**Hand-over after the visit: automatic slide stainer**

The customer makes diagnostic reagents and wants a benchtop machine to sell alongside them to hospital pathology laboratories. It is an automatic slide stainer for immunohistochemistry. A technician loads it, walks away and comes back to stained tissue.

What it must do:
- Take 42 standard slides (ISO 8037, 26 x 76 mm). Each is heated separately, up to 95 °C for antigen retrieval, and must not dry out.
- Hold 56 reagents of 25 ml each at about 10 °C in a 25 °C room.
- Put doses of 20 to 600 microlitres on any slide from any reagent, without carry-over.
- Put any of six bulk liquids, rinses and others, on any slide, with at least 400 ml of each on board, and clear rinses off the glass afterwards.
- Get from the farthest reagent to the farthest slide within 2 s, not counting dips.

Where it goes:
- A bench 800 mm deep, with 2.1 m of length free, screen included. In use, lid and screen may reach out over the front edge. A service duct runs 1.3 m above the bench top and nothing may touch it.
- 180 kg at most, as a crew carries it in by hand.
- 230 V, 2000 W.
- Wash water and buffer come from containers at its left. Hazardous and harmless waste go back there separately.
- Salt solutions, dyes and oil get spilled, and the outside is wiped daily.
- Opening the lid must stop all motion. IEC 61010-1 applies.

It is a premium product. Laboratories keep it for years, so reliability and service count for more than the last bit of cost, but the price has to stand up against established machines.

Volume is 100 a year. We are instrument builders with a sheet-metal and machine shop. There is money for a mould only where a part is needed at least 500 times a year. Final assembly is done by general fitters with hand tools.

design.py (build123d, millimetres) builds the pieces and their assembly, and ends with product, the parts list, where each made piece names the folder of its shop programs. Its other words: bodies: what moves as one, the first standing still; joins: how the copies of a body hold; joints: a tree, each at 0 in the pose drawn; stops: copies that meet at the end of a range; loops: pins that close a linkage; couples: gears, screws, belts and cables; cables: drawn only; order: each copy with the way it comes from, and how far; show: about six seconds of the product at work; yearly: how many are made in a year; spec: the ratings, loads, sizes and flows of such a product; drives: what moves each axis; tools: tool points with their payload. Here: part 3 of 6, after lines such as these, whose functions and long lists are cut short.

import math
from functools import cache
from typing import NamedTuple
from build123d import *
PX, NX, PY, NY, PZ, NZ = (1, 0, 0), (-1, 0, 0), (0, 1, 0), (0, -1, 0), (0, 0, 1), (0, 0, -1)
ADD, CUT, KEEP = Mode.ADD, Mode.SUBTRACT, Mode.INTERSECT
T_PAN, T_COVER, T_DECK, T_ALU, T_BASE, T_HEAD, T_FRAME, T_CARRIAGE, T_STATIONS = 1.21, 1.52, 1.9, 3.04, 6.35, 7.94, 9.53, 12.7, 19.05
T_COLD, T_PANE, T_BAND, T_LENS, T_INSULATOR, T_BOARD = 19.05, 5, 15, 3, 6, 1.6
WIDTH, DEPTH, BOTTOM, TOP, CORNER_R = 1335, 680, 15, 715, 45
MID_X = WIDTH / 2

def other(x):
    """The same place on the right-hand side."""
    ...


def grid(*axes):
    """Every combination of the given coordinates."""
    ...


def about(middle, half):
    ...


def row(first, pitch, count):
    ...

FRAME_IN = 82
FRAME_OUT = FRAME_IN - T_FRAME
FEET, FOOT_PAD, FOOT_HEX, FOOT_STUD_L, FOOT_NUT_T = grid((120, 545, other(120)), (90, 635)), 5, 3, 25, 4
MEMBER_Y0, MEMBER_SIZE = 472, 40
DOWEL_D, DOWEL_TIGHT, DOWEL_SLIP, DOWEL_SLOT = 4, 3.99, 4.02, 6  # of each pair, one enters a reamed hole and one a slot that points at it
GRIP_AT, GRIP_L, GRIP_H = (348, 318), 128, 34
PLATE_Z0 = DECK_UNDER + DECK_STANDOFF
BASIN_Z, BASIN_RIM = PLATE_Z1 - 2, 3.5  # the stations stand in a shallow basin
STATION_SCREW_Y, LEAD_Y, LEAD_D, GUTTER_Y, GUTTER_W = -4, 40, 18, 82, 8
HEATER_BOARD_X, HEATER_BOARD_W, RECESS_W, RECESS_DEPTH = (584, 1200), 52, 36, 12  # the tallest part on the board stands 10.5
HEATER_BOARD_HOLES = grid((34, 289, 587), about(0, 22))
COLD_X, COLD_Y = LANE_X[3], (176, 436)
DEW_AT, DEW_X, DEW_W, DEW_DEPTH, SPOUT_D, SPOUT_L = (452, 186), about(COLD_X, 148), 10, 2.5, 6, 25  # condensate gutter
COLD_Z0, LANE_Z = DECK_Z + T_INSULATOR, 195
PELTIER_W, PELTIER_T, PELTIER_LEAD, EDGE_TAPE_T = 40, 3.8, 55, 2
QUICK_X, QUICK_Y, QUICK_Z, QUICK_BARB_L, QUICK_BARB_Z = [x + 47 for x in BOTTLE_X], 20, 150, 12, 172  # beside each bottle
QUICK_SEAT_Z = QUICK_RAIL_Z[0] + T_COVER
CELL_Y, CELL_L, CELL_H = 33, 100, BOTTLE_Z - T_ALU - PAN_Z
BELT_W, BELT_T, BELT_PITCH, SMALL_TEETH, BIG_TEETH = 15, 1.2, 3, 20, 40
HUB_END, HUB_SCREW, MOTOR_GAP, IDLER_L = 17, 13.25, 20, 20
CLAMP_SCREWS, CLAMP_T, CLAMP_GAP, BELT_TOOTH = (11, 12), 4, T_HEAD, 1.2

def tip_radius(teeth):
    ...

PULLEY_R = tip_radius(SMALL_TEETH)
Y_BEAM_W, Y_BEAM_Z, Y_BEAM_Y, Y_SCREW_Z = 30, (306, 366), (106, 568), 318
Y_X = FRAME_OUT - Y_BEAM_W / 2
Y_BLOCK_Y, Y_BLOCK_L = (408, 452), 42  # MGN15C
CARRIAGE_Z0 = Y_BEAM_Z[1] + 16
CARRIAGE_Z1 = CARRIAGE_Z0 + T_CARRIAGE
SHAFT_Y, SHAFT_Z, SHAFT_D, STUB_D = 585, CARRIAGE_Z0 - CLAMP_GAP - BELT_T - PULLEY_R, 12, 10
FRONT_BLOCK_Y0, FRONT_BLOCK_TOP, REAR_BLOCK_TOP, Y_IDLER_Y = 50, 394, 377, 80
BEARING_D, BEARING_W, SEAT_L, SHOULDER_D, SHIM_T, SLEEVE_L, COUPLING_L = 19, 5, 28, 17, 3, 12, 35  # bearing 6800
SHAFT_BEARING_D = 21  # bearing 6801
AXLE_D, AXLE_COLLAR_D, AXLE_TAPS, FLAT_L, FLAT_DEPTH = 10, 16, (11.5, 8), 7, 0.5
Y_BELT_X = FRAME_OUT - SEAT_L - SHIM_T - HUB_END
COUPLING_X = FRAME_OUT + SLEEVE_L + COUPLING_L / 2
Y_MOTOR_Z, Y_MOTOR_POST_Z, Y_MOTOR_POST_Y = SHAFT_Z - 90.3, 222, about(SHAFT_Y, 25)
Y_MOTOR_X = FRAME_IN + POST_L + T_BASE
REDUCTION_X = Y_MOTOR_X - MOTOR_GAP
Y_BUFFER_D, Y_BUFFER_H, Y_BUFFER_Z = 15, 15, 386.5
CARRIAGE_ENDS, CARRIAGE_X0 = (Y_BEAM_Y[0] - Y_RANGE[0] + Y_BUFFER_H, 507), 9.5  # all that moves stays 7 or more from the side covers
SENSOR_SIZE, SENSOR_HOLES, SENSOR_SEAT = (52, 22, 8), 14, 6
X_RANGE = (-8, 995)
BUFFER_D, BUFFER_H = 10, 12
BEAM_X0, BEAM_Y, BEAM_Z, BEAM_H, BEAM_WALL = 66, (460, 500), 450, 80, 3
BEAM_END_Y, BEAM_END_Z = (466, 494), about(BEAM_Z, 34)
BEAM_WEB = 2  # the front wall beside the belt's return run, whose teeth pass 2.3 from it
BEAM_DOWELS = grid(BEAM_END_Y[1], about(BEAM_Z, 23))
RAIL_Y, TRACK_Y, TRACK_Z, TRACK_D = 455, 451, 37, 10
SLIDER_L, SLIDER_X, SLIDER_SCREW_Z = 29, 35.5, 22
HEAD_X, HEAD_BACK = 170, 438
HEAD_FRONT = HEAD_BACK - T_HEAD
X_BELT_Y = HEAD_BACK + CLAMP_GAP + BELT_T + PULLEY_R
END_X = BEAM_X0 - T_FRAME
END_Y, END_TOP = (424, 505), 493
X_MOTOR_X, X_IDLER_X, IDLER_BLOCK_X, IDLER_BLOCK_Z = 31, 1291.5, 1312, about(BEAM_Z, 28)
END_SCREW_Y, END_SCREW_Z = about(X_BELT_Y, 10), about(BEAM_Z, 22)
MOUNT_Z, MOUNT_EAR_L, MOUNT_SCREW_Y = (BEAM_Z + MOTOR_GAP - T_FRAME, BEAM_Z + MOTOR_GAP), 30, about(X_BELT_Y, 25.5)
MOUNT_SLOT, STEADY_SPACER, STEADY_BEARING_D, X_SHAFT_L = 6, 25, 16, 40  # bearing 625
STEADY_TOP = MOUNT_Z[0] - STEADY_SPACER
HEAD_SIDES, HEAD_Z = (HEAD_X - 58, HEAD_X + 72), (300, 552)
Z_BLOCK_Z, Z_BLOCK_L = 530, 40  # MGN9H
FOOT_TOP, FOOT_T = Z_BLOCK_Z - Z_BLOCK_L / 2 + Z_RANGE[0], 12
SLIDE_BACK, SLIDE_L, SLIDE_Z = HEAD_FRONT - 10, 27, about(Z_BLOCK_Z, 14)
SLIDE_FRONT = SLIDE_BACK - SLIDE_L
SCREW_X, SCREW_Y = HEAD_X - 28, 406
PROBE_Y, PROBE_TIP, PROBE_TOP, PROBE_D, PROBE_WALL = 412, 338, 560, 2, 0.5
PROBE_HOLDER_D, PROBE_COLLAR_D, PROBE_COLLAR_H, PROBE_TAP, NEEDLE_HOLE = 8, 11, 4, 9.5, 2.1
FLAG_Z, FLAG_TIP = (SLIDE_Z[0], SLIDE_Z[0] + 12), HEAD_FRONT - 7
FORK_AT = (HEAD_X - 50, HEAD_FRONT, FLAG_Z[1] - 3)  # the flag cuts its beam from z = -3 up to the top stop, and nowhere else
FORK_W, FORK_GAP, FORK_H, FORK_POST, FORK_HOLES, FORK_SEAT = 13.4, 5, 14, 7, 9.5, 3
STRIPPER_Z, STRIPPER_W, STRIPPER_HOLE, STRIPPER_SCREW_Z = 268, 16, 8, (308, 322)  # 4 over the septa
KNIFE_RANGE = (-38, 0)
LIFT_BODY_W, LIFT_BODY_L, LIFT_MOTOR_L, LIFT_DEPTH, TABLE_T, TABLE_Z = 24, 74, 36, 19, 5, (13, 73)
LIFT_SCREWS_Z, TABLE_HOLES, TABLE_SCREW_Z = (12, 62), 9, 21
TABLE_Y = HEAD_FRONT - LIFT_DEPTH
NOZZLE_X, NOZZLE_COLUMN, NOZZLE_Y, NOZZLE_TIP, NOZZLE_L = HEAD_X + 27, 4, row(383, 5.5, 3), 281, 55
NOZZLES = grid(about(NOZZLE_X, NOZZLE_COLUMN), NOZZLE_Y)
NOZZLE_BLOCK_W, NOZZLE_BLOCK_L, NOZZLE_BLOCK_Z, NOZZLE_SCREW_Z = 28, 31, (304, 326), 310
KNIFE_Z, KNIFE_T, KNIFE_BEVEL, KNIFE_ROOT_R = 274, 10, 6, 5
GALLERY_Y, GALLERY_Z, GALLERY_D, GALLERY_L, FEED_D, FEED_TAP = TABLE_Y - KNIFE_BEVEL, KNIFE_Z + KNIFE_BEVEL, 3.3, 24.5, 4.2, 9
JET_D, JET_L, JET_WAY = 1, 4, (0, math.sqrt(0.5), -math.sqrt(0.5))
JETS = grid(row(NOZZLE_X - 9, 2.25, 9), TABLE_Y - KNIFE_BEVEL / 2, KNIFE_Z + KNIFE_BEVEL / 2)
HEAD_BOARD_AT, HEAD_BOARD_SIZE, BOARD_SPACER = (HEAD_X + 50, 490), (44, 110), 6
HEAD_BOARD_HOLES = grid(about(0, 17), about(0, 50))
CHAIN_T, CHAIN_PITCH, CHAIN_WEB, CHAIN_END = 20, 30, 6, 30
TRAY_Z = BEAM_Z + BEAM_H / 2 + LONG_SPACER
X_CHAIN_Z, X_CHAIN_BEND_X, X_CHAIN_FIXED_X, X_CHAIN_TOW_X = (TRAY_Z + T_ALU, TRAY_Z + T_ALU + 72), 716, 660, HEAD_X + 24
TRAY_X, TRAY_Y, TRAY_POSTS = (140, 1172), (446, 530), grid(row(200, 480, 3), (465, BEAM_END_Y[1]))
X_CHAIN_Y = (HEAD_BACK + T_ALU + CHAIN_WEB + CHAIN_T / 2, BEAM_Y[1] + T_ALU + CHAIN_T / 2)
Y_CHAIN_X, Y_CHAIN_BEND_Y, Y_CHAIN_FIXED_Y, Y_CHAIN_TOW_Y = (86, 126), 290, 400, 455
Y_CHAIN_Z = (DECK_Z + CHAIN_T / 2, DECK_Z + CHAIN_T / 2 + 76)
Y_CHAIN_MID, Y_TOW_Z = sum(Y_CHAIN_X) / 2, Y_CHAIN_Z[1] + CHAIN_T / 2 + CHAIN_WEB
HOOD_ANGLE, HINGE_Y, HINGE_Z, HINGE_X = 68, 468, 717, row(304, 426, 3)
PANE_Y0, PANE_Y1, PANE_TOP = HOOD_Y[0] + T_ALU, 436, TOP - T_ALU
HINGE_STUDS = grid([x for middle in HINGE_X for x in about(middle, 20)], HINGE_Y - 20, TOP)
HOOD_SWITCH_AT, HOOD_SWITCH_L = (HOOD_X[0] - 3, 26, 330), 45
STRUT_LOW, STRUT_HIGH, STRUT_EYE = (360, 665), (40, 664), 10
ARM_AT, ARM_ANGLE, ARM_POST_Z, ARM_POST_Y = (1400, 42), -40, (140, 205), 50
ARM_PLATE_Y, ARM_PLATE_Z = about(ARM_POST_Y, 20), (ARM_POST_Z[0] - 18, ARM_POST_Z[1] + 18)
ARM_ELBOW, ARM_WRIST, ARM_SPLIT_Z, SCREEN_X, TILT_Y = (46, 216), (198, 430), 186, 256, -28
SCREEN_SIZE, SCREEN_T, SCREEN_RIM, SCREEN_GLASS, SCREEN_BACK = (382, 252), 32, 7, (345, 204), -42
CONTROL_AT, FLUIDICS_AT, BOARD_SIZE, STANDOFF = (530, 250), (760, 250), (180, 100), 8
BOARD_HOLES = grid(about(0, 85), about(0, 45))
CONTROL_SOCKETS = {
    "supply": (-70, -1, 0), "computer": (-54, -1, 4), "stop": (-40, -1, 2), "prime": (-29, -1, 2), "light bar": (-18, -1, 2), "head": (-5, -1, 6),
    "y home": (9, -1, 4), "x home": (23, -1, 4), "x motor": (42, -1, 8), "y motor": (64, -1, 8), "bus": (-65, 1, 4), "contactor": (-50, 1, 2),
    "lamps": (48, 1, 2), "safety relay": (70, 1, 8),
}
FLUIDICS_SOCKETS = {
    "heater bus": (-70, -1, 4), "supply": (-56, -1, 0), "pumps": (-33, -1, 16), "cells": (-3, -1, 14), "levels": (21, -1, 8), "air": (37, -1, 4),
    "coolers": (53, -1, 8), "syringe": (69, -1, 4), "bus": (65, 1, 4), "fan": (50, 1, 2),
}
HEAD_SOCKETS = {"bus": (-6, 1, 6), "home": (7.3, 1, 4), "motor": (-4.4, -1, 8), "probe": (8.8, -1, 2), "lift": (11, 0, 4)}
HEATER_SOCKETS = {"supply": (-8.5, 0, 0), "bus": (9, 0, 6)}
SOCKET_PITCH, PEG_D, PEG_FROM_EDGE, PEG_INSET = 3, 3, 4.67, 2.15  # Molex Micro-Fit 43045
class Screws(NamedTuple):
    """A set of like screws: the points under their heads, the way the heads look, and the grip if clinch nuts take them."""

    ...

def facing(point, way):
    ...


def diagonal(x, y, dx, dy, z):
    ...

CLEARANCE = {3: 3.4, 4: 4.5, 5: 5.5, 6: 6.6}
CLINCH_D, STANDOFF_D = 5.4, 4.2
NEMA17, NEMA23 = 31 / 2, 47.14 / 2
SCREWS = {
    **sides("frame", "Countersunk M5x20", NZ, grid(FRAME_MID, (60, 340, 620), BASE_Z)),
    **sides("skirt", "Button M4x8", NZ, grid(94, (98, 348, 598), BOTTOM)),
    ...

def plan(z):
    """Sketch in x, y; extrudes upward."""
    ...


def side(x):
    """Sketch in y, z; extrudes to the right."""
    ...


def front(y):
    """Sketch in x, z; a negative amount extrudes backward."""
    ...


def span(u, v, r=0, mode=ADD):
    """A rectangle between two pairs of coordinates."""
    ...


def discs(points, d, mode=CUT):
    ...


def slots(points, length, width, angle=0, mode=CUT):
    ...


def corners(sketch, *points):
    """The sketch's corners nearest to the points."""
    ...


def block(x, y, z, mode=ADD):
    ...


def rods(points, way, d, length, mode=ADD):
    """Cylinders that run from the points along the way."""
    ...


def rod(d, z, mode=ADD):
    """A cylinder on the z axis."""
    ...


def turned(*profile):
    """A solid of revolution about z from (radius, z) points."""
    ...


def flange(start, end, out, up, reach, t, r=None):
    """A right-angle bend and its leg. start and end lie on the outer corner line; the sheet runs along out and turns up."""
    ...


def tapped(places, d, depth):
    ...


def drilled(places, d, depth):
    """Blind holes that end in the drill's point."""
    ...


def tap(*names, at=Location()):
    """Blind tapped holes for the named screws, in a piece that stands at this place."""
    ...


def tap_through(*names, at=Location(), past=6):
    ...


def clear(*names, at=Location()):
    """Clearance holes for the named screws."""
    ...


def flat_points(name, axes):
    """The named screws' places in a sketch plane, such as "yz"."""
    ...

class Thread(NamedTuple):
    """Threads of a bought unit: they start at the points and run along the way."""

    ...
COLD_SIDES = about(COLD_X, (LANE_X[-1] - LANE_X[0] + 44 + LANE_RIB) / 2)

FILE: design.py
def make_front_block():
    """The idler's axle slides in its slot, drawn forward by the tension screw."""
    with BuildPart() as part:
        with BuildSketch(side(-Y_BEAM_W / 2)):
            span((FRONT_BLOCK_Y0, Y_BEAM_Y[0]), (Y_BEAM_Z[0], FRONT_BLOCK_TOP), 1.5)
            slots([(Y_IDLER_Y, SHAFT_Z)], 16, 10.2)
            discs(flat_points("front block left", "yz"), 5)
        extrude(amount=Y_BEAM_W)
        rods([(0, FRONT_BLOCK_Y0, SHAFT_Z)], PY, CLEARANCE[4], Y_IDLER_Y - FRONT_BLOCK_Y0, CUT)
    return part.part


def make_bearing_block():
    w = Y_BEAM_W / 2
    with BuildPart() as part:
        with BuildSketch(side(-w)):
            span(about(SHAFT_Y, SHAFT_Y - Y_BEAM_Y[1]), (Y_BEAM_Z[0], REAR_BLOCK_TOP), 1.5)
            discs([(SHAFT_Y, SHAFT_Z)], SHOULDER_D)
            discs(flat_points("rear block left", "yz"), 5)
        extrude(amount=Y_BEAM_W)
        r = BEARING_D / 2
        with Locations(facing((w, SHAFT_Y, SHAFT_Z), PX)):
            add(turned((0, 0), (r + 0.4, 0), (r, -0.4), (r, -SEAT_L), (0, -SEAT_L)), mode=CUT)  # seat for two bearings 6800, H7
    return part.part


STUB_L = COUPLING_X - 0.5 - (Y_BELT_X - 9.5)
STUB_FLATS = (9.5 + HUB_SCREW, STUB_L - 9.5)


def make_stub_shaft():
    """z = 0 lies on the pulley's outer flange; the flats take the set screws of pulley and coupling."""
    r = STUB_D / 2
    with BuildPart() as part:
        add(turned((0, 0), (r - 0.6, 0), (r, 0.6), (r, STUB_L - 0.6), (r - 0.6, STUB_L), (0, STUB_L)))
        for z in STUB_FLATS:
            block((r - FLAT_DEPTH, r), about(0, r), about(z, FLAT_L / 2), CUT)
    return part.part


CROSS_SHAFT_L = WIDTH - 2 * COUPLING_X - 1
CROSS_SHAFT_FLATS = (9.5, REDUCTION_X - HUB_SCREW - COUPLING_X - 0.5, CROSS_SHAFT_L - 9.5)


def make_cross_shaft():
    """Ground h6 bar, for the 6801 bearing. The flats take the set screws of the couplings and the big pulley; the idlers' tension screws set the beam square."""
    r = SHAFT_D / 2
    with BuildPart() as part:
        rod(SHAFT_D, (0, CROSS_SHAFT_L))
        for z in CROSS_SHAFT_FLATS:
            block((r - FLAT_DEPTH, r), about(0, r), about(z, FLAT_L / 2), CUT)
    return part.part


AXLE_COLLAR = FRAME_OUT - Y_BEAM_W - Y_BELT_X - IDLER_L / 2
AXLE_L = AXLE_COLLAR + Y_BEAM_W - 0.5


def make_idler_axle():
    with BuildPart() as part:
        r, collar = AXLE_D / 2, AXLE_COLLAR_D / 2
        add(turned((0, 0), (collar - 0.5, 0), (collar, 0.5), (collar, AXLE_COLLAR), (r, AXLE_COLLAR), (r, AXLE_L - 0.5), (r - 0.5, AXLE_L), (0, AXLE_L)))
        tapped([facing((0, 0, 0), NZ)], 5, AXLE_TAPS[0])
        tapped([Pos(0, 0, AXLE_L)], 5, AXLE_TAPS[1])
        rods([(0, -6, AXLE_COLLAR + Y_BEAM_W / 2)], PY, 4, 12, CUT)
    return part.part


def make_motor_plate():
    """Holds the Y motor, in slots that set the reduction belt's tension, and the bearing that takes this belt's pull off the coupling."""
    with BuildPart() as part:
        with BuildSketch(side(Y_MOTOR_X - T_BASE)):
            span(about(SHAFT_Y, 36), (Y_MOTOR_POST_Z - 20, Y_MOTOR_Z + 36), 4)
            span(about(SHAFT_Y, 19), (Y_MOTOR_Z, SHAFT_Z + 19), 8)
            slots([(SHAFT_Y, Y_MOTOR_Z)], 42, 38.5, 90)
            slots(flat_points("y motor", "yz"), 8, CLEARANCE[4], 90)
            slots(flat_points("y motor plate", "yz"), 8, CLEARANCE[4], 90)
            discs([(SHAFT_Y, SHAFT_Z)], SHAFT_BEARING_D)  # seat for a bearing 6801, H7
        extrude(amount=T_BASE)
    return part.part


Y_BUFFERS = [facing((x, y, Y_BUFFER_Z), way) for x in (Y_X, other(Y_X)) for y, way in zip(CARRIAGE_ENDS, (NY, PY))]
Y_BUFFER_STUD = Thread(4, 10, NZ, [(0, 0, 0)], True)


def carriage(hand):
    with BuildPart() as part:
        with BuildSketch(plan(CARRIAGE_Z0)):
            span((CARRIAGE_X0, FRAME_IN - 5), (CARRIAGE_ENDS[0], Y_BLOCK_Y[1] + Y_BLOCK_L / 2), 3)
            span((CARRIAGE_X0, FRAME_OUT - 2), (Y_BLOCK_Y[0], CARRIAGE_ENDS[1]), 3)
        extrude(amount=T_CARRIAGE)
        tapped(Y_BUFFERS[:2], 4, Y_BUFFER_STUD.depth + 1.5)
        clear("y carriage left", "y clamp left", "end plate left")
        if hand == "right":
            mirror(about=side(MID_X), mode=Mode.REPLACE)
    return part.part


def make_left_carriage():
    return carriage("left")


def make_right_carriage():
    return carriage("right")


def make_clamp_spacer():
    """Lies between a carriage and the back of its belt, which runs along y."""
    with BuildPart() as part:
        with BuildSketch():
            RectangleRounded(30, 34, 2)
            discs(grid(about(0, CLAMP_SCREWS[0]), about(0, CLAMP_SCREWS[1])), CLEARANCE[3])
        extrude(amount=CLAMP_GAP)
    return part.part


def make_y_tow_arm():
    """Hangs under the beam and tows the Y chain."""
    t, (x0, x1), y = T_ALU, Y_CHAIN_X, BEAM_END_Y[0]
    z0, z1 = Y_TOW_Z, BEAM_Z - BEAM_H / 2
    with BuildPart() as part:
        with BuildSketch(front(y)):
            span(Y_CHAIN_X, (z0 + 2 * t, z1 - 2 * t))
        extrude(amount=-t)
        flange((x0, y, z1), (x1, y, z1), PZ, PY, 36, t)
        flange((x0, y + t, z0), (x1, y + t, z0), NZ, NY, y + t - Y_CHAIN_TOW_Y + CHAIN_END - 6, t)
        clear("y tow arm", "y chain towed")
    return part.part


# ---------------------------------------------------------------- X axis


def beam_section():
    (y0, y1), (z0, z1), wall = BEAM_Y, about(BEAM_Z, BEAM_H / 2), BEAM_WALL
    with BuildSketch() as section:
        span(BEAM_Y, (z0, z1), 1)
        span((y0 + wall, y1 - wall), (z0 + wall, z1 - wall), mode=CUT)
        span((y0 + BEAM_WEB, y0 + wall), about(BEAM_Z, BELT_W), mode=CUT)
        for z, s in ((z0, 1), (z1, -1)):
            span((y0 + 1, y0 + 11.5), (z + s, z + s * 11.5))  # corner bosses take the end screws
            span((y1 - 1, y1 - 11.5), (z + s, z + s * 22))  # the rear ones also the dowels
            span((y0 + 1, y0 + 7.5), (z + s, z + s * 27))  # lands for the rail's screws
    return section.sketch


X_BUFFERS = grid((HEAD_X + X_RANGE[0] - SLIDER_X - (SLIDER_L + BUFFER_D) / 2, HEAD_X + X_RANGE[1] + SLIDER_X + (SLIDER_L + BUFFER_D) / 2), RAIL_Y, BEAM_Z - 21)


def make_x_beam():
    with BuildPart() as part:
        with BuildSketch(side(BEAM_X0)):
            add(beam_section())
        extrude(amount=WIDTH - 2 * BEAM_X0)
        tap("beam left", "beam right", "chain tray", "y tow arm")
        drilled([facing((x, *p), way) for x, way in ((BEAM_X0, NX), (other(BEAM_X0), PX)) for p in BEAM_DOWELS], DOWEL_TIGHT, 9)
        tap_through("x rail", "x sensor", past=2)
    return part.part

def make_end_plate():
    """Drawn as the left one stands; the belt passes its window."""
    with BuildPart() as part:
        with BuildSketch(side(END_X)):
            span(END_Y, (CARRIAGE_Z1, END_TOP), 1)
            span(about(X_BELT_Y, 14), about(BEAM_Z, 11), 3.5, CUT)
            discs(grid(END_SCREW_Y, END_SCREW_Z) + flat_points("x motor mount", "yz"), 5)
            discs(BEAM_DOWELS[:1], DOWEL_SLIP)
            slots(BEAM_DOWELS[1:], DOWEL_SLOT, DOWEL_SLIP, 90)
        extrude(amount=T_FRAME)
        clear("beam left")
        tap("end plate left")
    return part.part


def make_motor_mount():
    """Holds the X motor; its slots set the belt's tension."""
    with BuildPart() as part:
        with BuildSketch(plan(MOUNT_Z[0])):
            span((CARRIAGE_X0, END_X), about(X_BELT_Y, 21), 1)
            span((END_X - MOUNT_EAR_L, END_X), (MOUNT_SCREW_Y[0] - 5, MOUNT_SCREW_Y[1] + 5), 1)
            slots([(X_MOTOR_X, X_BELT_Y)], 27, 24)
            slots(flat_points("x motor", "xy"), MOUNT_SLOT, CLEARANCE[3])
        extrude(amount=T_FRAME)
        clear("x motor mount")
    return part.part


def make_steady_plate():
    """Hangs on the X motor's screws and carries the end of its shaft, so that the belt pulls between two bearings."""
    with BuildPart() as part:
        with BuildSketch(plan(STEADY_TOP - T_BASE)):
            span(about(X_MOTOR_X, 21), about(X_BELT_Y, 21), 3)
            discs([(X_MOTOR_X, X_BELT_Y)], STEADY_BEARING_D)  # seat for a bearing 625, H7
        extrude(amount=T_BASE)
        clear("x motor")
    return part.part


def make_idler_block():
    x = (other(END_X), IDLER_BLOCK_X)
    with BuildPart() as part:
        with BuildSketch(front(X_BELT_Y - 17)):
            span(x, IDLER_BLOCK_Z, 1)
            span((x[0] - 10, X_IDLER_X + 16.5), about(BEAM_Z, IDLER_L / 2 + 0.02), 6.5, CUT)
        extrude(amount=-34)
        clear("idler block")
        rods([(X_IDLER_X, X_BELT_Y, BEAM_Z)], PZ, 5.1, 30, CUT)
        rods([(X_IDLER_X, X_BELT_Y, BEAM_Z)], NZ, 5, 30, CUT)
    return part.part


def make_chain_tray():
    """Both runs of the X chain lie on it, and only the bend passes its end; the tubes and leads are tied along its wall."""
    t, (y0, y1) = T_ALU, TRAY_Y
    with BuildPart() as part:
        with BuildSketch(plan(TRAY_Z)):
            span(TRAY_X, (y0, y1 - 2 * t))
        extrude(amount=t)
        flange((TRAY_X[0], y1, TRAY_Z), (TRAY_X[1], y1, TRAY_Z), PY, PZ, X_CHAIN_Z[1] - TRAY_Z, t)
        with BuildSketch(front(y1)):
            slots(grid(row(TRAY_X[0] + 30, 110, 5), about(sum(X_CHAIN_Z) / 2 + 4, 22)), 10, 4, mode=ADD)
        extrude(amount=t, mode=CUT)
        clear("chain tray", "x chain fixed")
    return part.part


# ---------------------------------------------------------------- head


def make_head_plate():
    with BuildPart() as part:
        with BuildSketch(front(HEAD_FRONT)) as outline:
            span(HEAD_SIDES, HEAD_Z, 2)
            span((HEAD_SIDES[0] - 20, HEAD_X - STRIPPER_W / 2 - 2), (HEAD_Z[0] - 20, FOOT_TOP - FOOT_T - 4), 8, CUT)
        extrude(amount=-T_HEAD)
        clear("sliders", "x clamp", "z foot", "knife lift", "camera")
        tap_through("z rail", "head board", "x tow arm", "z sensor", "stripper")
        tap("z shelf")
    return part.part


def make_z_shelf():
    with BuildPart() as part:
        with BuildSketch(plan(HEAD_Z[1])):
            span(about(SCREW_X, 22), (SCREW_Y - 22, HEAD_BACK), 2)
            discs([(SCREW_X, SCREW_Y)], 22.5)  # clears the NEMA 17 pilot
        extrude(amount=T_HEAD)
        clear("z shelf", "z motor")
    return part.part


def make_z_slide():
    with BuildPart() as part:
        with BuildSketch(plan(SLIDE_Z[0])):
            span((SCREW_X - 14, HEAD_X + 13), (SLIDE_FRONT, SLIDE_BACK), 1)
            discs([(SCREW_X, SCREW_Y)], 10.4)
            discs([(HEAD_X, PROBE_Y)], PROBE_HOLDER_D + 0.1)
        extrude(amount=SLIDE_Z[1] - SLIDE_Z[0])
        clear("z slide")
        tap("z nut", "z flag")
        rods([(HEAD_X, PROBE_Y, Z_BLOCK_Z)], PX, 4, 13, CUT)
    return part.part


def make_z_flag():
    """Its blade enters the fork sensor when the probe is up."""
    t = T_PAN
    x, y = FORK_AT[0] - t / 2, SLIDE_FRONT - t
    with BuildPart() as part:
        with BuildSketch(front(SLIDE_FRONT)):
            span((x + 2 * t, SCREW_X + 14), FLAG_Z)
        extrude(amount=t)
        flange((x, y, FLAG_Z[0]), (x, y, FLAG_Z[1]), NX, PY, FLAG_TIP - y, t)
        clear("z flag")
    return part.part


def make_stripper():
    """The probe passes its foot, which holds a vial in its pocket when the septum clings to the rising probe."""
    t, (x0, x1) = T_COVER, about(HEAD_X, STRIPPER_W / 2)
    with BuildPart() as part:
        with BuildSketch(front(HEAD_FRONT)):
            span((x0, x1), (STRIPPER_Z + 2 * t, STRIPPER_SCREW_Z[1] + STRIPPER_W / 2))
        extrude(amount=t)
        flange((x0, HEAD_FRONT, STRIPPER_Z), (x1, HEAD_FRONT, STRIPPER_Z), NZ, NY, HEAD_FRONT - PROBE_Y + STRIPPER_W / 2, t)
        rods([(HEAD_X, PROBE_Y, STRIPPER_Z)], PZ, STRIPPER_HOLE, t, CUT)
        clear("stripper")
    return part.part


def make_z_foot():
    """Steadies the lead screw's end and stops the guide block; the wet probe passes 5 clear of it."""
    with BuildPart() as part:
        with BuildSketch(plan(FOOT_TOP - FOOT_T)):
            span((SCREW_X - 14, HEAD_X - 6), (SCREW_Y - 9, HEAD_FRONT), 1)
            discs([(SCREW_X, SCREW_Y)], 5.1)
        extrude(amount=FOOT_T)
        tap("z foot")
    return part.part


def make_probe_holder():
    """Insulates the probe, which senses the liquid's level; z = 0 lies on the slide."""
    length, r, collar, top = 18, PROBE_HOLDER_D / 2, PROBE_COLLAR_D / 2, PROBE_COLLAR_H
    with BuildPart() as part:
        add(turned((0, -length), (r - 0.4, -length), (r, 0.4 - length), (r, 0), (collar, 0), (collar, top - 0.5), (collar - 0.5, top), (0, top)))
        rod(NEEDLE_HOLE, (-length, top), CUT)
        tapped([Pos(0, 0, top)], 4, PROBE_TAP)
    return part.part


def needle(length):
    with BuildPart() as part:
        with BuildSketch():
            Circle(PROBE_D / 2)
            Circle(PROBE_D / 2 - PROBE_WALL, mode=CUT)
        extrude(amount=length)
    return part.part


def make_probe():
    return needle(PROBE_TOP - PROBE_TIP)


def make_nozzle():
    return needle(NOZZLE_L)


def make_nozzle_block():
    """Holds six rinse nozzles, one for each bulk liquid, each by a set screw. Its leg is the air knife, which goes down between a holder's walls
    and sweeps the slide from the label to the gutter."""
    (z0, z1), y0, leg = NOZZLE_BLOCK_Z, TABLE_Y - NOZZLE_BLOCK_L, TABLE_Y - KNIFE_T
    feed, left = Pos(NOZZLE_X, GALLERY_Y, z1), NOZZLE_X - NOZZLE_BLOCK_W / 2
    with BuildPart() as part:
        with BuildSketch(side(left)) as outline:
            Polygon((leg, KNIFE_Z), (GALLERY_Y, KNIFE_Z), (TABLE_Y, GALLERY_Z), (TABLE_Y, z1), (y0, z1), (y0, z0), (leg, z0), align=None)
            fillet(corners(outline, (leg, z0)), KNIFE_ROOT_R)
        extrude(amount=NOZZLE_BLOCK_W)
        rods([(*p, z0) for p in NOZZLES], PZ, NEEDLE_HOLE, z1 - z0, CUT)
        rods(grid(left, NOZZLE_Y, NOZZLE_SCREW_Z), PX, 3, NOZZLE_BLOCK_W, CUT)
        clear("nozzle block")
        tapped([feed], 5, FEED_TAP)
        drilled([feed], FEED_D, z1 - GALLERY_Z)
        tap("knife plug")
        drilled(SCREWS["knife plug"].places, GALLERY_D, GALLERY_L)
        rods(JETS, [-v for v in JET_WAY], JET_D, JET_L, CUT)
    return part.part


def make_x_tow_arm():
    with BuildPart() as part:
        with BuildSketch(front(HEAD_BACK)):
            span((X_CHAIN_TOW_X, X_CHAIN_TOW_X + CHAIN_END), (498, X_CHAIN_Z[1]), 3)
        extrude(amount=-T_ALU)
        clear("x tow arm", "x chain towed")
    return part.part


# ---------------------------------------------------------------- boards


def bare_board(x, y, holes, sockets):
    """Sockets of eight pins and more stand on two pegs, the others on one."""
    with BuildPart() as part:
        with BuildSketch():
            span(x, y)
            discs(holes, 3.2)
            for along, edge, pins in sockets.values():
                if pins:
                    pegs = about(along, (pins / 2 - 1) * SOCKET_PITCH / 2 - PEG_INSET) if pins >= 8 else along
                    discs(grid(pegs, edge * (y[1] - PEG_FROM_EDGE)) if edge else grid(x[1] - PEG_FROM_EDGE, pegs), PEG_D)
        extrude(amount=T_BOARD)
    return part.part


def make_control_board():
    return bare_board(about(0, BOARD_SIZE[0] / 2), about(0, BOARD_SIZE[1] / 2), BOARD_HOLES, CONTROL_SOCKETS)


def make_fluidics_board():
    return bare_board(about(0, BOARD_SIZE[0] / 2), about(0, BOARD_SIZE[1] / 2), BOARD_HOLES, FLUIDICS_SOCKETS)


def make_heater_board():
    return bare_board((0, HEATER_BOARD_X[1] - HEATER_BOARD_X[0]), about(0, HEATER_BOARD_W / 2), HEATER_BOARD_HOLES, HEATER_SOCKETS)


def make_head_board():
    return bare_board(about(0, HEAD_BOARD_SIZE[0] / 2), about(0, HEAD_BOARD_SIZE[1] / 2), HEAD_BOARD_HOLES, HEAD_SOCKETS)


# ---------------------------------------------------------------- standard parts


def hexagon(across, z, mode=ADD):
    with BuildSketch(plan(z[0])) as outline:
        RegularPolygon(across / 2, 6, major_radius=False)
    extrude(outline.sketch, amount=z[1] - z[0], mode=mode)


@cache
def make_screw(kind):
    s = Screws(kind, PZ, [])
    r, length = s.d / 2, s.length
    tip = [(0, -length), (0.77 * r, -length), (r, 0.12 * s.d - length)]
    head, top = {
        "Cap": ([(r, 0), (0.75 * s.d + 0.5, 0), (0.75 * s.d + 0.5, s.d)], s.d),
        "Button": ([(r, 0), (1.9 * r, 0), (1.9 * r, 0.16 * r), (1.55 * r, 0.66 * r), (0.9 * r, 1.1 * r)], 1.1 * r),
        "Countersunk": ([(r, -0.62 * s.d), (2.24 * r, 0)], 0),
        "Set": ([(r, 0)], 0),
    }[kind.split()[0]]
    with BuildPart() as part:
        add(turned(*tip, *head, (0, top)))
        hexagon(0.5 * s.d + (0.2 * s.d if kind.startswith("Cap") else 0), (top - 0.4 * s.d, top), CUT)
    return part.part


def make_nut(d, across, height):
    with BuildPart() as part:
        hexagon(across, (0, height))
        rod(d, (0, height), CUT)
    return part.part


def make_ring(d, bore, length):
    """Washers, spacers, shims and the rings of a bearing."""
    with BuildPart() as part:
        rod(d, (0, length))
        if bore:
            rod(bore, (0, length), CUT)
    return part.part


def make_clinch_nut():
    return turned((2, -0.9), (CLINCH_D / 2, -0.9), (CLINCH_D / 2, 0), (3.95, 0), (3.95, 2), (2, 2))


FLANGE_NUT_THREAD = Thread(4, 4.65, PZ, [(0, 0, 0)])


def make_flange_nut():
    with BuildPart() as part:
        add(turned((0, 0), (5, 0), (5, 0.8), (3.4, 1.5), (0, 1.5)))
        hexagon(7, (0, FLANGE_NUT_THREAD.depth))
        FLANGE_NUT_THREAD.draw()
    return part.part


def make_bumper():
    return turned((0, 0), (5, 0), (4.2, -3), (0, -3))


FOOT_STUD = Thread(8, FOOT_STUD_L, PZ, [(0, 0, FOOT_PAD + FOOT_HEX)], True)
BUFFER_STUD = Thread(4, 5, NZ, [(0, 0, 0)], True)
PIVOT_THREAD = Thread(6, 11, NZ, [(0, 0, 0)], True)
BARB_THREAD = Thread(6, 9, NZ, [(0, 0, 0)], True)
DRAIN_THREAD = Thread(6, 5, NZ, [(0, 0, 0)], True)  # ends flush with the collector's floor
AIR_THREAD = Thread(5, 7.5, NZ, [(0, 0, 0)], True)
FITTING_THREAD = Thread(4, 8, NZ, [(0, 0, 0)], True)


def make_foot():
    with BuildPart() as part:
        add(turned((0, 0), (20, 0), (20, 3), (14, FOOT_PAD), (0, FOOT_PAD)))
        hexagon(13, (FOOT_PAD, FOOT_PAD + FOOT_HEX))
        FOOT_STUD.draw()
    return part.part


def make_buffer(d, height, stud):
    with BuildPart() as part:
        rod(d, (0, height))
        stud.draw()
    return part.part


def make_dowel(length):
    r = DOWEL_D / 2
    return turned((0, 0), (r - 0.4, 0), (r, 0.4), (r, length - 0.4), (r - 0.4, length), (0, length))


def make_pivot_screw():
    with BuildPart() as part:
        rod(8, (0, STRUT_EYE))
        rod(13, (STRUT_EYE, STRUT_EYE + 5.5))
        PIVOT_THREAD.draw()
        hexagon(4, (STRUT_EYE + 2, STRUT_EYE + 5.5), CUT)
    return part.part


def make_hose_barb(thread):
    with BuildPart() as part:
        hexagon(9, (0, 4))
        rod(6, (4, 14))
        thread.draw()
        rod(3.5, (-thread.depth, 14), CUT)
    return part.part


def make_air_barb():
    top = NOZZLE_TIP + NOZZLE_L - NOZZLE_BLOCK_Z[1]
    with BuildPart() as part:
        hexagon(8, (0, 3))
        rod(2.4, (3, top))
        AIR_THREAD.draw()
        rod(1.6, (-AIR_THREAD.depth, top), CUT)
    return part.part


def make_edge_tape():
    """Wrapped round the cold plate's sides and back."""
    t = EDGE_TAPE_T
    with BuildPart() as part:
        with BuildSketch(plan(COLD_Z0)):
            span((COLD_SIDES[0] - t, COLD_SIDES[1] + t), (0, COLD_Y[1] + t), 2 + t)
            span(COLD_SIDES, (0, COLD_Y[1]), 2, CUT)
            span((0, WIDTH), (0, COLD_Y[0] + 2), mode=CUT)
        extrude(amount=T_COLD)
    return part.part


def make_probe_fitting():
    with BuildPart() as part:
        hexagon(6, (0, 3.5))
        FITTING_THREAD.draw()
        rod(PROBE_D, (-FITTING_THREAD.depth, 3.5), CUT)
    return part.part


def make_spout():
    """Its rim lies on the gutter's floor, z = 0."""
    return turned((2.25, 0.4), (4.5, 0.4), (4.5, 0), (SPOUT_D / 2, 0), (SPOUT_D / 2, -SPOUT_L), (2.25, -SPOUT_L))


# ---------------------------------------------------------------- bought drive parts


class Guide(NamedTuple):
    """A miniature profile rail and its block."""

    width: float
    height: float
    sunk: float
    block_w: float
    block_z: tuple
    block_l: float
    thread: Thread


MGN15 = Guide(15, 10, 4.5, 32, (4, 16), Y_BLOCK_L, Thread(3, 4.5, NZ, grid(about(0, 12.5), about(0, 10), 16)))
MGN9 = Guide(9, 6.5, 3.5, 20, (2, 10), Z_BLOCK_L, Thread(3, 3.6, NZ, grid(about(0, 7.5), about(0, 8), 10)))


def rail_section(guide, play=0):
    w, h = guide.width / 2 + play, guide.height
    with BuildSketch() as section:
        span(about(0, w), (0, h + play))
        for s in (-1, 1):
            span((s * w, s * (w - 0.9)), (0.55 * h + play, 0.8 * h - play), mode=CUT)
    return section.sketch


def make_rail(guide, length, holes):
    with BuildPart() as part:
        with BuildSketch(front(0)):
            add(rail_section(guide))
        extrude(amount=length / 2, both=True)
        rods(grid(0, holes, guide.height), NZ, 3.5, guide.height, CUT)
        rods(grid(0, holes, guide.height), NZ, 6, guide.sunk, CUT)
    return part.part


def make_rail_block(guide):
    with BuildPart() as part:
        with BuildSketch(front(0)):
            span(about(0, guide.block_w / 2), guide.block_z)
            add(rail_section(guide, 0.03), mode=CUT)
        extrude(amount=guide.block_l / 2, both=True)
        guide.thread.draw()
    return part.part


TRACK_NECK = (6.5, -8)
RAIL_THREADS = Thread(4, 5, PY, X_BUFFERS)
SLIDER_THREAD = Thread(5, 9, PY, [(0, HEAD_BACK - TRACK_Y, SLIDER_SCREW_Z - TRACK_Z)])


def track_section(play=0):
    with BuildSketch() as section:
        Circle(TRACK_D / 2 + play)
        SlotCenterPoint([v / 2 for v in TRACK_NECK], TRACK_NECK, 4 + 16 * play)
    return section.sketch


def make_x_rail():
    with BuildPart() as part:
        with BuildSketch(side(BEAM_X0 + 0.5)):
            span((RAIL_Y, BEAM_Y[0]), about(BEAM_Z, 30))
            with Locations((TRACK_Y, BEAM_Z + TRACK_Z)):
                add(track_section())
            with Locations((TRACK_Y, BEAM_Z - TRACK_Z)):
                add(track_section().mirror(Plane.XZ))
        extrude(amount=WIDTH - 2 * BEAM_X0 - 1)
        clear("x rail")
        RAIL_THREADS.draw()
    return part.part


def make_x_slider():
    back = HEAD_BACK - TRACK_Y
    with BuildPart() as part:
        with BuildSketch(side(0)):
            span((back, 8.5), (-6, 9), 1)
            span((back, back + 9), (-21, 0))
            add(track_section(0.05), mode=CUT)
        extrude(amount=SLIDER_L / 2, both=True)
        SLIDER_THREAD.draw()
    return part.part


def wheel(teeth):
    r = tip_radius(teeth)
    with BuildSketch() as rim:
        Circle(r)
        with PolarLocations(r - 0.3, teeth):
            Circle(0.9, mode=CUT)
    extrude(rim.sketch, amount=8.5, both=True)
    for s in (-1, 1):
        rod(2 * r + 5, (s * 9 - 0.5, s * 9 + 0.5))


def pulley_thread(teeth, bore):
    hub = 11 if teeth == SMALL_TEETH else 13
    return Thread(4, hub - bore / 2 + 1, NX, [(hub, 0, HUB_SCREW)])


def make_pulley(teeth, bore):
    with BuildPart() as part:
        wheel(teeth)
        thread = pulley_thread(teeth, bore)
        rod(2 * thread.points[0][0], (9.5, HUB_END))
        rod(bore, (-9.5, HUB_END), CUT)
        thread.draw()
    return part.part


def make_idler():
    with BuildPart() as part:
        wheel(SMALL_TEETH)
        rod(8.06, (-9.5, 9.5), CUT)
        rod(11.06, (-8.05, 8.05), CUT)
    return part.part


def make_idler_sleeve():
    with BuildPart() as part:
        rod(8, about(0, IDLER_L / 2))
        rod(11, (-8, 8))
        rod(5.05, about(0, IDLER_L / 2), CUT)
    return part.part


def make_belt(distance, far_teeth=SMALL_TEETH):
    """A small pulley lies at the origin, the other along x."""
    # Drawn as a smooth loop: all have teeth, and the X and Y belts are open lengths whose ends meet in their clamps
    lean = math.asin((tip_radius(far_teeth) - PULLEY_R) / distance)
    with BuildPart() as part:
        for grow, mode in ((BELT_T, ADD), (0, CUT)):
            with BuildSketch():
                circles = ((0, PULLEY_R + grow), (distance, tip_radius(far_teeth) + grow))
                near, far = [(x - r * math.sin(lean), r * math.cos(lean)) for x, r in circles]
                with BuildLine():
                    Line(near, far)
                    ThreePointArc(far, (distance + circles[1][1], 0), (far[0], -far[1]))
                    Line((far[0], -far[1]), (near[0], -near[1]))
                    ThreePointArc((near[0], -near[1]), (-circles[0][1], 0), near)
                make_face()
            extrude(amount=BELT_W / 2, both=True, mode=mode)
    return part.part


CLAMP_THREADS = Thread(3, CLAMP_T, NZ, grid(about(0, CLAMP_SCREWS[0]), about(0, CLAMP_SCREWS[1]), 0))


def make_belt_clamp():
    with BuildPart() as part:
        block(about(0, 15), about(0, 17), (-CLAMP_T, 0))
        for y in row(-15, BELT_PITCH, 11):
            block(about(0, 8), about(y, 0.9), (-BELT_TOOTH, 0), CUT)
        CLAMP_THREADS.draw()
    return part.part


COUPLING_THREADS = [Thread(4, 16 - d / 2 + 1, NX, [(16, 0, z)]) for d, z in ((STUB_D, -10), (SHAFT_D, 10))]


def make_coupling():
    with BuildPart() as part:
        rod(32, about(0, COUPLING_L / 2))
        rod(STUB_D, about(0, COUPLING_L / 2), CUT)
        rod(SHAFT_D, (0, COUPLING_L / 2), CUT)
        for thread in COUPLING_THREADS:
            thread.draw()
    return part.part


NEMA17_THREADS = Thread(3, 5, NZ, grid(about(0, NEMA17), about(0, NEMA17), 0))


def make_stepper(size, length, shaft):
    """NEMA 17 or 23 with its encoder; the face lies at z = 0."""
    with BuildPart() as part:
        with BuildSketch() as outline:
            Rectangle(size, size)
            chamfer(outline.vertices(), 3)
        extrude(amount=-length)
        rod(size - 8, (-length - 14, -length))
        rod(22 if size < 50 else 38.1, (0, 1.6))
        rod(shaft + 0.06, (-30, 2), CUT)
        rod(20.06, (-25.05, -9.95), CUT)
        if size < 50:
            NEMA17_THREADS.draw()
        else:
            for sx, sy in grid((-1, 1), (-1, 1)):
                block((sx * 19, sx * 30), (sy * 19, sy * 30), (-length, -5), CUT)
            rods(grid(about(0, NEMA23), about(0, NEMA23), 0), NZ, 5, 5, CUT)
    return part.part


def make_rotor(shaft, flat=0, screw=0, length=24):
    with BuildPart() as part:
        rod(20, (-25, -10))
        rod(shaft, (-29, screw or length))
        if screw:
            rod(5, (screw, screw + FOOT_T - 1))
        else:
            block((flat, shaft), about(0, shaft), (3, 24), CUT)
    return part.part


def make_lead_nut():
    with BuildPart() as part:
        rod(22, (0, 3.5))
        rod(10.2, (-15, 0))
        rod(8.06, (-15, 3.5), CUT)
        rods(grid(about(0, 8), 0, 0), PZ, 3.5, 3.5, CUT)
    return part.part


X_CHAIN_R, Y_CHAIN_R = (X_CHAIN_Y[1] - X_CHAIN_Y[0]) / 2, (Y_CHAIN_Z[1] - Y_CHAIN_Z[0]) / 2
X_CHAIN_AT = Pos(X_CHAIN_BEND_X, sum(X_CHAIN_Y) / 2, X_CHAIN_Z[0])
Y_CHAIN_AT = Location(Plane(origin=(Y_CHAIN_X[0], Y_CHAIN_BEND_Y, sum(Y_CHAIN_Z) / 2), x_dir=NY, z_dir=PX))


def chain_threads(at, *names):
    back = at.inverse()
    ends = [(back * p, SCREWS[name].length + 1) for name in names for p in SCREWS[name].places]
    return [Thread(4, length, tuple(-p.z_axis.direction), [tuple(p.position)]) for p, length in ends]


X_CHAIN_THREADS, X_END_THREADS = chain_threads(X_CHAIN_AT, "x chain fixed"), chain_threads(X_CHAIN_AT, "x chain towed")
Y_CHAIN_THREADS, Y_END_THREADS = chain_threads(Y_CHAIN_AT, "y chain fixed"), chain_threads(Y_CHAIN_AT, "y chain towed")
X_CHAIN = (X_CHAIN_BEND_X - X_CHAIN_TOW_X, X_CHAIN_BEND_X - X_CHAIN_FIXED_X), X_CHAIN_R, X_CHAIN_Z[1] - X_CHAIN_Z[0]
Y_CHAIN = (Y_CHAIN_TOW_Y - Y_CHAIN_BEND_Y, Y_CHAIN_FIXED_Y - Y_CHAIN_BEND_Y), Y_CHAIN_R, Y_CHAIN_X[1] - Y_CHAIN_X[0]


def make_chain(runs, radius, width, threads):
    """A cable chain: its bend lies about the origin, the towed and the fixed run go toward -x."""
    # Drawn in one piece as it lies parked: its links roll on with the towed end, and its length covers the whole travel
    half = CHAIN_T / 2
    with BuildPart() as part:
        with BuildSketch() as band:
            Circle(radius + half)
            Circle(radius - half, mode=CUT)
            span((-2 * radius, 0), about(0, 2 * radius), mode=CUT)
            for run, y in zip(runs, about(0, radius)):
                span((-run, 0), about(y, half))
        extrude(amount=width)
        with BuildSketch(plan(5)):
            add(band.sketch)
            with PolarLocations(radius + half - 1, 3, -60, 180), Locations((0, 0)):
                Rectangle(4, 12, mode=CUT)
            for run, y in zip(runs, about(0, radius)):
                for edge in about(y, half - 1):
                    for x in row(-6, -CHAIN_PITCH, round(run / CHAIN_PITCH) - 1):
                        span(about(x, 7), about(edge, 1.5), mode=CUT)
                    span((-run, CHAIN_END - run), about(edge, 3.5), mode=CUT)
        extrude(amount=width - 10, mode=CUT)
        for thread in threads:
            thread.draw()
    return part.part


def make_chain_end(runs, radius, width, threads, on_tray=False):
    """The towed end bracket: a web on the chain's back, and a cheek on each side that doesn't lie on a tray."""
    x, back = (-runs[0], CHAIN_END - runs[0]), -radius - CHAIN_T / 2
    with BuildPart() as part:
        block(x, (back - CHAIN_WEB, back + CHAIN_T), (0.5 if on_tray else -2.5, width + 2.5))
        block(x, (back - 0.05, back + CHAIN_T), (-0.05, width + 0.05), CUT)
        for thread in threads:
            thread.draw()
    return part.part


def make_sensor():
    """A flat switch, screwed down on z = 0, that senses toward +y."""
    length, width, height = SENSOR_SIZE
    with BuildPart() as part:
        block(about(0, length / 2), about(0, width / 2), (0, height))
        rods(grid(about(0, SENSOR_HOLES), 0, 0), PZ, 3.2, height, CUT)
        rods(grid(about(0, SENSOR_HOLES), 0, SENSOR_SEAT), PZ, 6.5, height, CUT)
        rods([(0, width / 2, height / 2)], NY, 5, 0.5, CUT)
    return part.part


def make_fork_sensor():
    """Screwed down on z = 0; the flag passes along x, through the beam between its posts."""
    with BuildPart() as part:
        block(about(0, FORK_HOLES + 3.5), about(0, FORK_W / 2), (0, FORK_SEAT))
        for s in (-1, 1):
            block(about(0, FORK_POST / 2), (s * FORK_GAP / 2, s * FORK_W / 2), (FORK_SEAT, FORK_H))
        rods([(0, -FORK_GAP / 2 - 0.5, FORK_H - 3)], PY, 1.5, FORK_GAP + 1, CUT)
        rods(grid(about(0, FORK_HOLES), 0, 0), PZ, 3.2, FORK_SEAT, CUT)
    return part.part


LIFT_THREADS = Thread(3, 5.5, NY, grid(0, 0, LIFT_SCREWS_Z))
TABLE_THREADS = Thread(3, TABLE_T, PY, grid(about(0, TABLE_HOLES), -LIFT_DEPTH, TABLE_SCREW_Z))
TABLE_RUNNER_Z = (44, 68)


def table_runner(z, play=0, mode=ADD):
    block(about(0, 3 + play), (TABLE_T - LIFT_DEPTH - 1, -8), z, mode)
    block(about(0, 7 + play), (-10 - play, -6.5 + play), z, mode)


def make_lift_body():
    """The slide table's guide, with motor and driver on top; its back lies on y = 0."""
    with BuildPart() as part:
        block(about(0, LIFT_BODY_W / 2), (TABLE_T - LIFT_DEPTH + 0.5, 0), (0, LIFT_BODY_L))
        block(about(0, 10), (-20, 0), (LIFT_BODY_L, LIFT_BODY_L + LIFT_MOTOR_L))
        table_runner((TABLE_RUNNER_Z[0] + KNIFE_RANGE[0], TABLE_RUNNER_Z[1]), 0.03, CUT)
        LIFT_THREADS.draw()
    return part.part


def make_lift_table():
    with BuildPart() as part:
        block(about(0, LIFT_BODY_W / 2), (-LIFT_DEPTH, TABLE_T - LIFT_DEPTH), TABLE_Z)
        table_runner(TABLE_RUNNER_Z)
        TABLE_THREADS.draw()
    return part.part


# ---------------------------------------------------------------- bought hood and screen fittings

HOOD_SWITCH_THREAD = Thread(12, HOOD_SWITCH_L - 8, NZ, [(0, 0, 0)], True, 1)


def make_hood_switch():
    """A threaded barrel; its active face lies at z = 0 and looks along +z."""
    with BuildPart() as part:
        HOOD_SWITCH_THREAD.draw()
        rod(9, (-HOOD_SWITCH_L, -HOOD_SWITCH_THREAD.depth))
    return part.part


def make_hinge_leaf():
    """The fixed leaf with its pin; the origin lies on the axis."""
    wall = MEMBER_Y0 - HINGE_Y
    with BuildPart() as part:
        block(about(0, 35), (-2, wall), (-38, -12))
        for s in (-1, 1):
            block((s * 15.1, s * 35), (-2, wall), (-12, 0))
            rods([(s * 15.1, 0, 0)], (s, 0, 0), 9, 19.9)
        rods([(-16, 0, 0)], PX, 4, 32)
        clear("hinges fixed", at=Pos(HINGE_X[0], HINGE_Y, HINGE_Z))
    return part.part


def make_hinge_flap():
    under = PANE_TOP - HINGE_Z
    with BuildPart() as part:
        block(about(0, 35), (-29, -9), (under - T_PANE, under))
        block(about(0, 15), (-10, -3), (under - T_PANE, under))
        block(about(0, 15), (-7.5, -3), (under, 0))
        rods([(-15, 0, 0)], PX, 9, 30)
        rods([(-15, 0, 0)], PX, 4.08, 30, CUT)
        rods([(x - HINGE_X[0], y - HINGE_Y, under) for x, y, _ in HINGE_STUDS[:2]], NZ, CLEARANCE[4], T_PANE, CUT)
    return part.part


HOOD_OPEN = Pos(0, HINGE_Y, HINGE_Z) * Rot(-HOOD_ANGLE, 0, 0) * Pos(0, -HINGE_Y, -HINGE_Z)
STRUT_TOP = tuple((HOOD_OPEN * Pos(0, *STRUT_HIGH)).position)[1:]
STRUT_L, STRUT_TUBE = math.dist(STRUT_LOW, STRUT_TOP), 232
STRUT_WAY = (0, (STRUT_TOP[0] - STRUT_LOW[0]) / STRUT_L, (STRUT_TOP[1] - STRUT_LOW[1]) / STRUT_L)
STRUT_STROKE = STRUT_L - math.dist(STRUT_LOW, STRUT_HIGH)


def strut_eye():
    half = STRUT_EYE / 2 - 0.1
    rods([(-half, 0, 0)], PX, 16, 2 * half)
    rods([(-half, 0, 0)], PX, 8.06, 2 * half, CUT)


def make_strut_rod():
    piston = STRUT_L - STRUT_TUBE + 10
    with BuildPart() as part:
        rod(9, (6, 22))
        rod(6, (22, piston))
        rod(12, (piston, piston + 10))
        strut_eye()
    return part.part


def make_strut_tube():
    with BuildPart() as part:
        rod(9, (-20, -6))
        rod(15, (-STRUT_TUBE, -20))
        rod(6.06, (-STRUT_TUBE, -100), CUT)
        rod(12.06, (10 - STRUT_TUBE, STRUT_STROKE + 25 - STRUT_TUBE), CUT)
        strut_eye()
    return part.part


def make_locking_rod():
    """The left spring's rod, with a half-round sleeve on its front. With the spring fully out this tips and catches the tube's end, until a hand pushes it straight."""
    # Drawn in one with the rod, and pushed straight, so that the tube slides into it
    foot, floor, end = 12, 24, STRUT_L - STRUT_TUBE - 2
    with BuildPart() as part:
        add(make_strut_rod())
        with BuildSketch(plan(foot)):
            discs([(0, 0)], 18, ADD)
            span((-10, 10), (-10, -0.5), mode=KEEP)
        extrude(amount=floor - foot)
        with BuildSketch(plan(floor)):
            discs([(0, 0)], 18, ADD)
            discs([(0, 0)], 16)
            span((-10, 10), (-10, -0.5), mode=KEEP)
        extrude(amount=end - floor)
    return part.part


ARM = Pos(*ARM_AT, 0) * Rot(0, 0, ARM_ANGLE)


def make_arm_base():
    with BuildPart() as part:
        block((WIDTH - T_COVER, WIDTH + 6), ARM_PLATE_Y, ARM_PLATE_Z)
        block((WIDTH + 6, ARM_AT[0]), about(ARM_AT[1], 11), (146, ARM_SPLIT_Z - 4))
        with Locations(ARM_AT):
            add(turned((0, 136), (10, 136), (16, 144), (16, ARM_SPLIT_Z), (7, ARM_SPLIT_Z), (7, ARM_SPLIT_Z + 26), (9, ARM_SPLIT_Z + 26), (9, ARM_SPLIT_Z + 34), (0, ARM_SPLIT_Z + 34)))
        clear("arm")
    return part.part


def make_arm_link():
    z = ARM_WRIST[1]
    with BuildPart() as part:
        with BuildSketch(front(0)):
            SlotCenterPoint([(a + b) / 2 for a, b in zip(ARM_ELBOW, ARM_WRIST)], ARM_WRIST, 54)
        extrude(amount=19, both=True)
        fillet([e for f in part.faces().filter_by(Axis.Y) for e in f.edges()], 9)
        with BuildSketch(front(-9.2), front(9.8)):  # the seams of its side covers
            for width, mode in ((56, ADD), (52.6, CUT)):
                SlotCenterPoint([(a + b) / 2 for a, b in zip(ARM_ELBOW, ARM_WRIST)], ARM_WRIST, width, mode=mode)
        extrude(amount=0.6, mode=CUT)
        rod(32, (ARM_SPLIT_Z, ARM_SPLIT_Z + 42))
        block((0, ARM_ELBOW[0]), about(0, 9), (ARM_SPLIT_Z + 14, ARM_SPLIT_Z + 40))
        rod(14.06, (ARM_SPLIT_Z, ARM_SPLIT_Z + 26), CUT)
        rod(18.06, (ARM_SPLIT_Z + 26, ARM_SPLIT_Z + 35), CUT)
        block((ARM_WRIST[0], SCREEN_X + 8), about(0, 9), about(z, 12))
        block(about(SCREEN_X, 8), (TILT_Y, 0), about(z, 6))
        rods([(SCREEN_X - 8, TILT_Y, z)], PX, 16, 16)
        rods([(SCREEN_X - 16, TILT_Y, z)], PX, 8, 32)
    return part.part

def make_arm_head():
    z = ARM_WRIST[1]
    with BuildPart() as part:
        block(about(SCREEN_X, 46), (SCREEN_BACK, SCREEN_BACK + 4), about(z, 46))
        for s in (-1, 1):
            block((SCREEN_X + s * 8, SCREEN_X + s * 16), (SCREEN_BACK + 4, TILT_Y + 8), about(z, 8))
        rods([(SCREEN_X - 16, TILT_Y, z)], PX, 8.06, 32, CUT)
        clear("screen")
    return part.part


SCREEN_THREADS = Thread(4, 8, NY, grid(about(SCREEN_X, 37.5), SCREEN_BACK, about(ARM_WRIST[1], 37.5)))
SCREEN_FACE = SCREEN_BACK - SCREEN_T


GLASS_LAP = 3


def screen_pane(lap, mode=ADD):
    """Reaches this far behind the bezel."""
    block(about(SCREEN_X, SCREEN_GLASS[0] / 2 + lap), (SCREEN_FACE + 1, SCREEN_FACE + 3), about(ARM_WRIST[1], SCREEN_GLASS[1] / 2 + lap), mode)


def make_screen():
    with BuildPart() as part:
        with BuildSketch(front(SCREEN_BACK)):
            with Locations((SCREEN_X, ARM_WRIST[1])):
                RectangleRounded(*SCREEN_SIZE, 3)
        extrude(amount=SCREEN_T)
        with BuildSketch(front(SCREEN_FACE)):
            with Locations((SCREEN_X, ARM_WRIST[1])):
                Rectangle(*SCREEN_GLASS)
        extrude(amount=-1, mode=CUT)
        with BuildSketch(front(SCREEN_FACE)):
            with Locations((SCREEN_X, ARM_WRIST[1])):
                RectangleRounded(*[v - 2 * SCREEN_RIM for v in SCREEN_SIZE], 1.5)
        extrude(amount=-0.5, mode=CUT)
        screen_pane(GLASS_LAP + 1.5, CUT)
        SCREEN_THREADS.draw()
    return part.part


def make_screen_glass():
    with BuildPart() as part:
        screen_pane(GLASS_LAP)
    return part.part


# ---------------------------------------------------------------- bought panel fittings: the panel's face lies at z = 0


def snap_in(bezel, body, panel):
    """A bezel, a body behind it and a barb on each end."""
    with BuildSketch() as outline:
        RectangleRounded(*bezel[:2], 1.5)
    extrude(outline.sketch, amount=bezel[2])
    block(about(0, body[0] / 2), about(0, body[1] / 2), (-body[2], 0))
    with BuildSketch(front(0)) as barbs:
        Polygon((-body[0] / 2 - 0.6, -panel), (-body[0] / 2, -panel - 5), (body[0] / 2, -panel - 5), (body[0] / 2 + 0.6, -panel), align=None)
    extrude(barbs.sketch, amount=3, both=True)


def make_grip():
    with BuildPart() as part:
        snap_in((GRIP_L, GRIP_H, 1.5), (GRIP_L - 8, GRIP_H - 6, 20), T_COVER)
        with BuildSketch(side(0)):
            Polygon((5 - GRIP_H / 2, -18), (-5, -18), (GRIP_H / 2 - 5, 1.5), (5 - GRIP_H / 2, 1.5), align=None)  # the pocket's floor slopes out
        extrude(amount=GRIP_L / 2 - 6, both=True, mode=CUT)
    return part.part


def make_rocker(bezel, body, panel):
    with BuildPart() as part:
        snap_in((*bezel, 2), (*body, 22), panel)
        with BuildSketch(front(0)):
            Polygon((-bezel[0] / 3, 2), (bezel[0] / 3, 2), (bezel[0] / 3, 5.5), (0, 3), (-bezel[0] / 3, 3), align=None)
        extrude(amount=bezel[1] / 2 - 3, both=True)
    return part.part


def make_mains_inlet():
    with BuildPart() as part:
        snap_in((52, 33, 2), (47, 28, 48), T_COVER)
        block((-20, 4), about(0, 9), (-14, 2), CUT)
        block((9, 20), about(0, 11), (2, 3))
    return part.part


BUTTON_THREAD = Thread(16, 14, NZ, [(0, 0, 0)], True, 1)
COUPLER_THREAD = Thread(12, 11, NZ, [(0, 0, 0)], True, 1)
SOCKET_THREAD = Thread(8, 9, NZ, [(0, 0, 0)], True, 1)
QUICK_THREAD = Thread(8, 8, NZ, [(0, 0, 0)], True, 1)


def make_grommet(hole, panel, collar=2):
    r, bore = hole / 2, hole / 2 - 2
    return turned((bore, collar), (r + 1, collar), (r + 2, 0), (r, 0), (r, -panel), (r + 0.6, -panel), (r - 0.5, -panel - 3), (bore, -panel - 3))


def make_lead_seal():
    """Slit, so that it goes round the lead once the plug is in. Its waist is drawn free, and is squeezed in the station plate."""
    r, bore, web = LEAD_D / 2 + 0.9, 1.25, BASIN_Z - PLATE_Z0 - RECESS_DEPTH
    return turned((bore, 2), (r + 0.5, 2), (r + 1.5, 0), (r, 0), (r, -web), (r + 0.4, -web), (r - 1.5, -web - 2), (bore, -web - 2))


def make_stop_button():
    with BuildPart() as part:
        add(turned((0, 0), (11, 0), (11, 2), (9.5, 3), (8, 3), (8, 1.5), (7, 1.5), (7, 3.5), (0, 4)))
        BUTTON_THREAD.draw()
        rod(13, (-28, -14))
    return part.part


def make_hose_coupling():
    with BuildPart() as part:
        rod(20, (0, 13))
        block(about(0, 5), (0, 12.5), (7, 11))  # thumb latch
        COUPLER_THREAD.draw()
        rod(9, (-25, -11))
        rod(4.5, (-25, 13), CUT)
        rod(10, (3, 13), CUT)
    return part.part


def make_bottle_coupling():
    """Its shoulder lies on the rail, z = 0; the bottle's tube is plugged in from below."""
    barb = QUICK_BARB_Z - QUICK_SEAT_Z
    with BuildPart() as part:
        hexagon(11, (0, 3))
        rod(8, (3, barb + 4))
        QUICK_THREAD.draw()
        rod(6, (QUICK_Z - QUICK_SEAT_Z, -QUICK_THREAD.depth))
        rods([(0, 0, barb)], PY, 5, QUICK_BARB_L)
    return part.part


def make_sensor_socket():
    with BuildPart() as part:
        rod(11, (0, 2.5))
        SOCKET_THREAD.draw()
        rod(5.5, (-5, 2.5), CUT)
    return part.part



CELL_THREADS = Thread(3, 9, NZ, grid(0, (7, 20), CELL_H))
SYRINGE_THREADS = Thread(4, 8, PZ, diagonal(40, 0, 25, 12, 0))
CAMERA_THREADS = Thread(3, 5.5, NY, grid(about(0, 10), 0, 0))
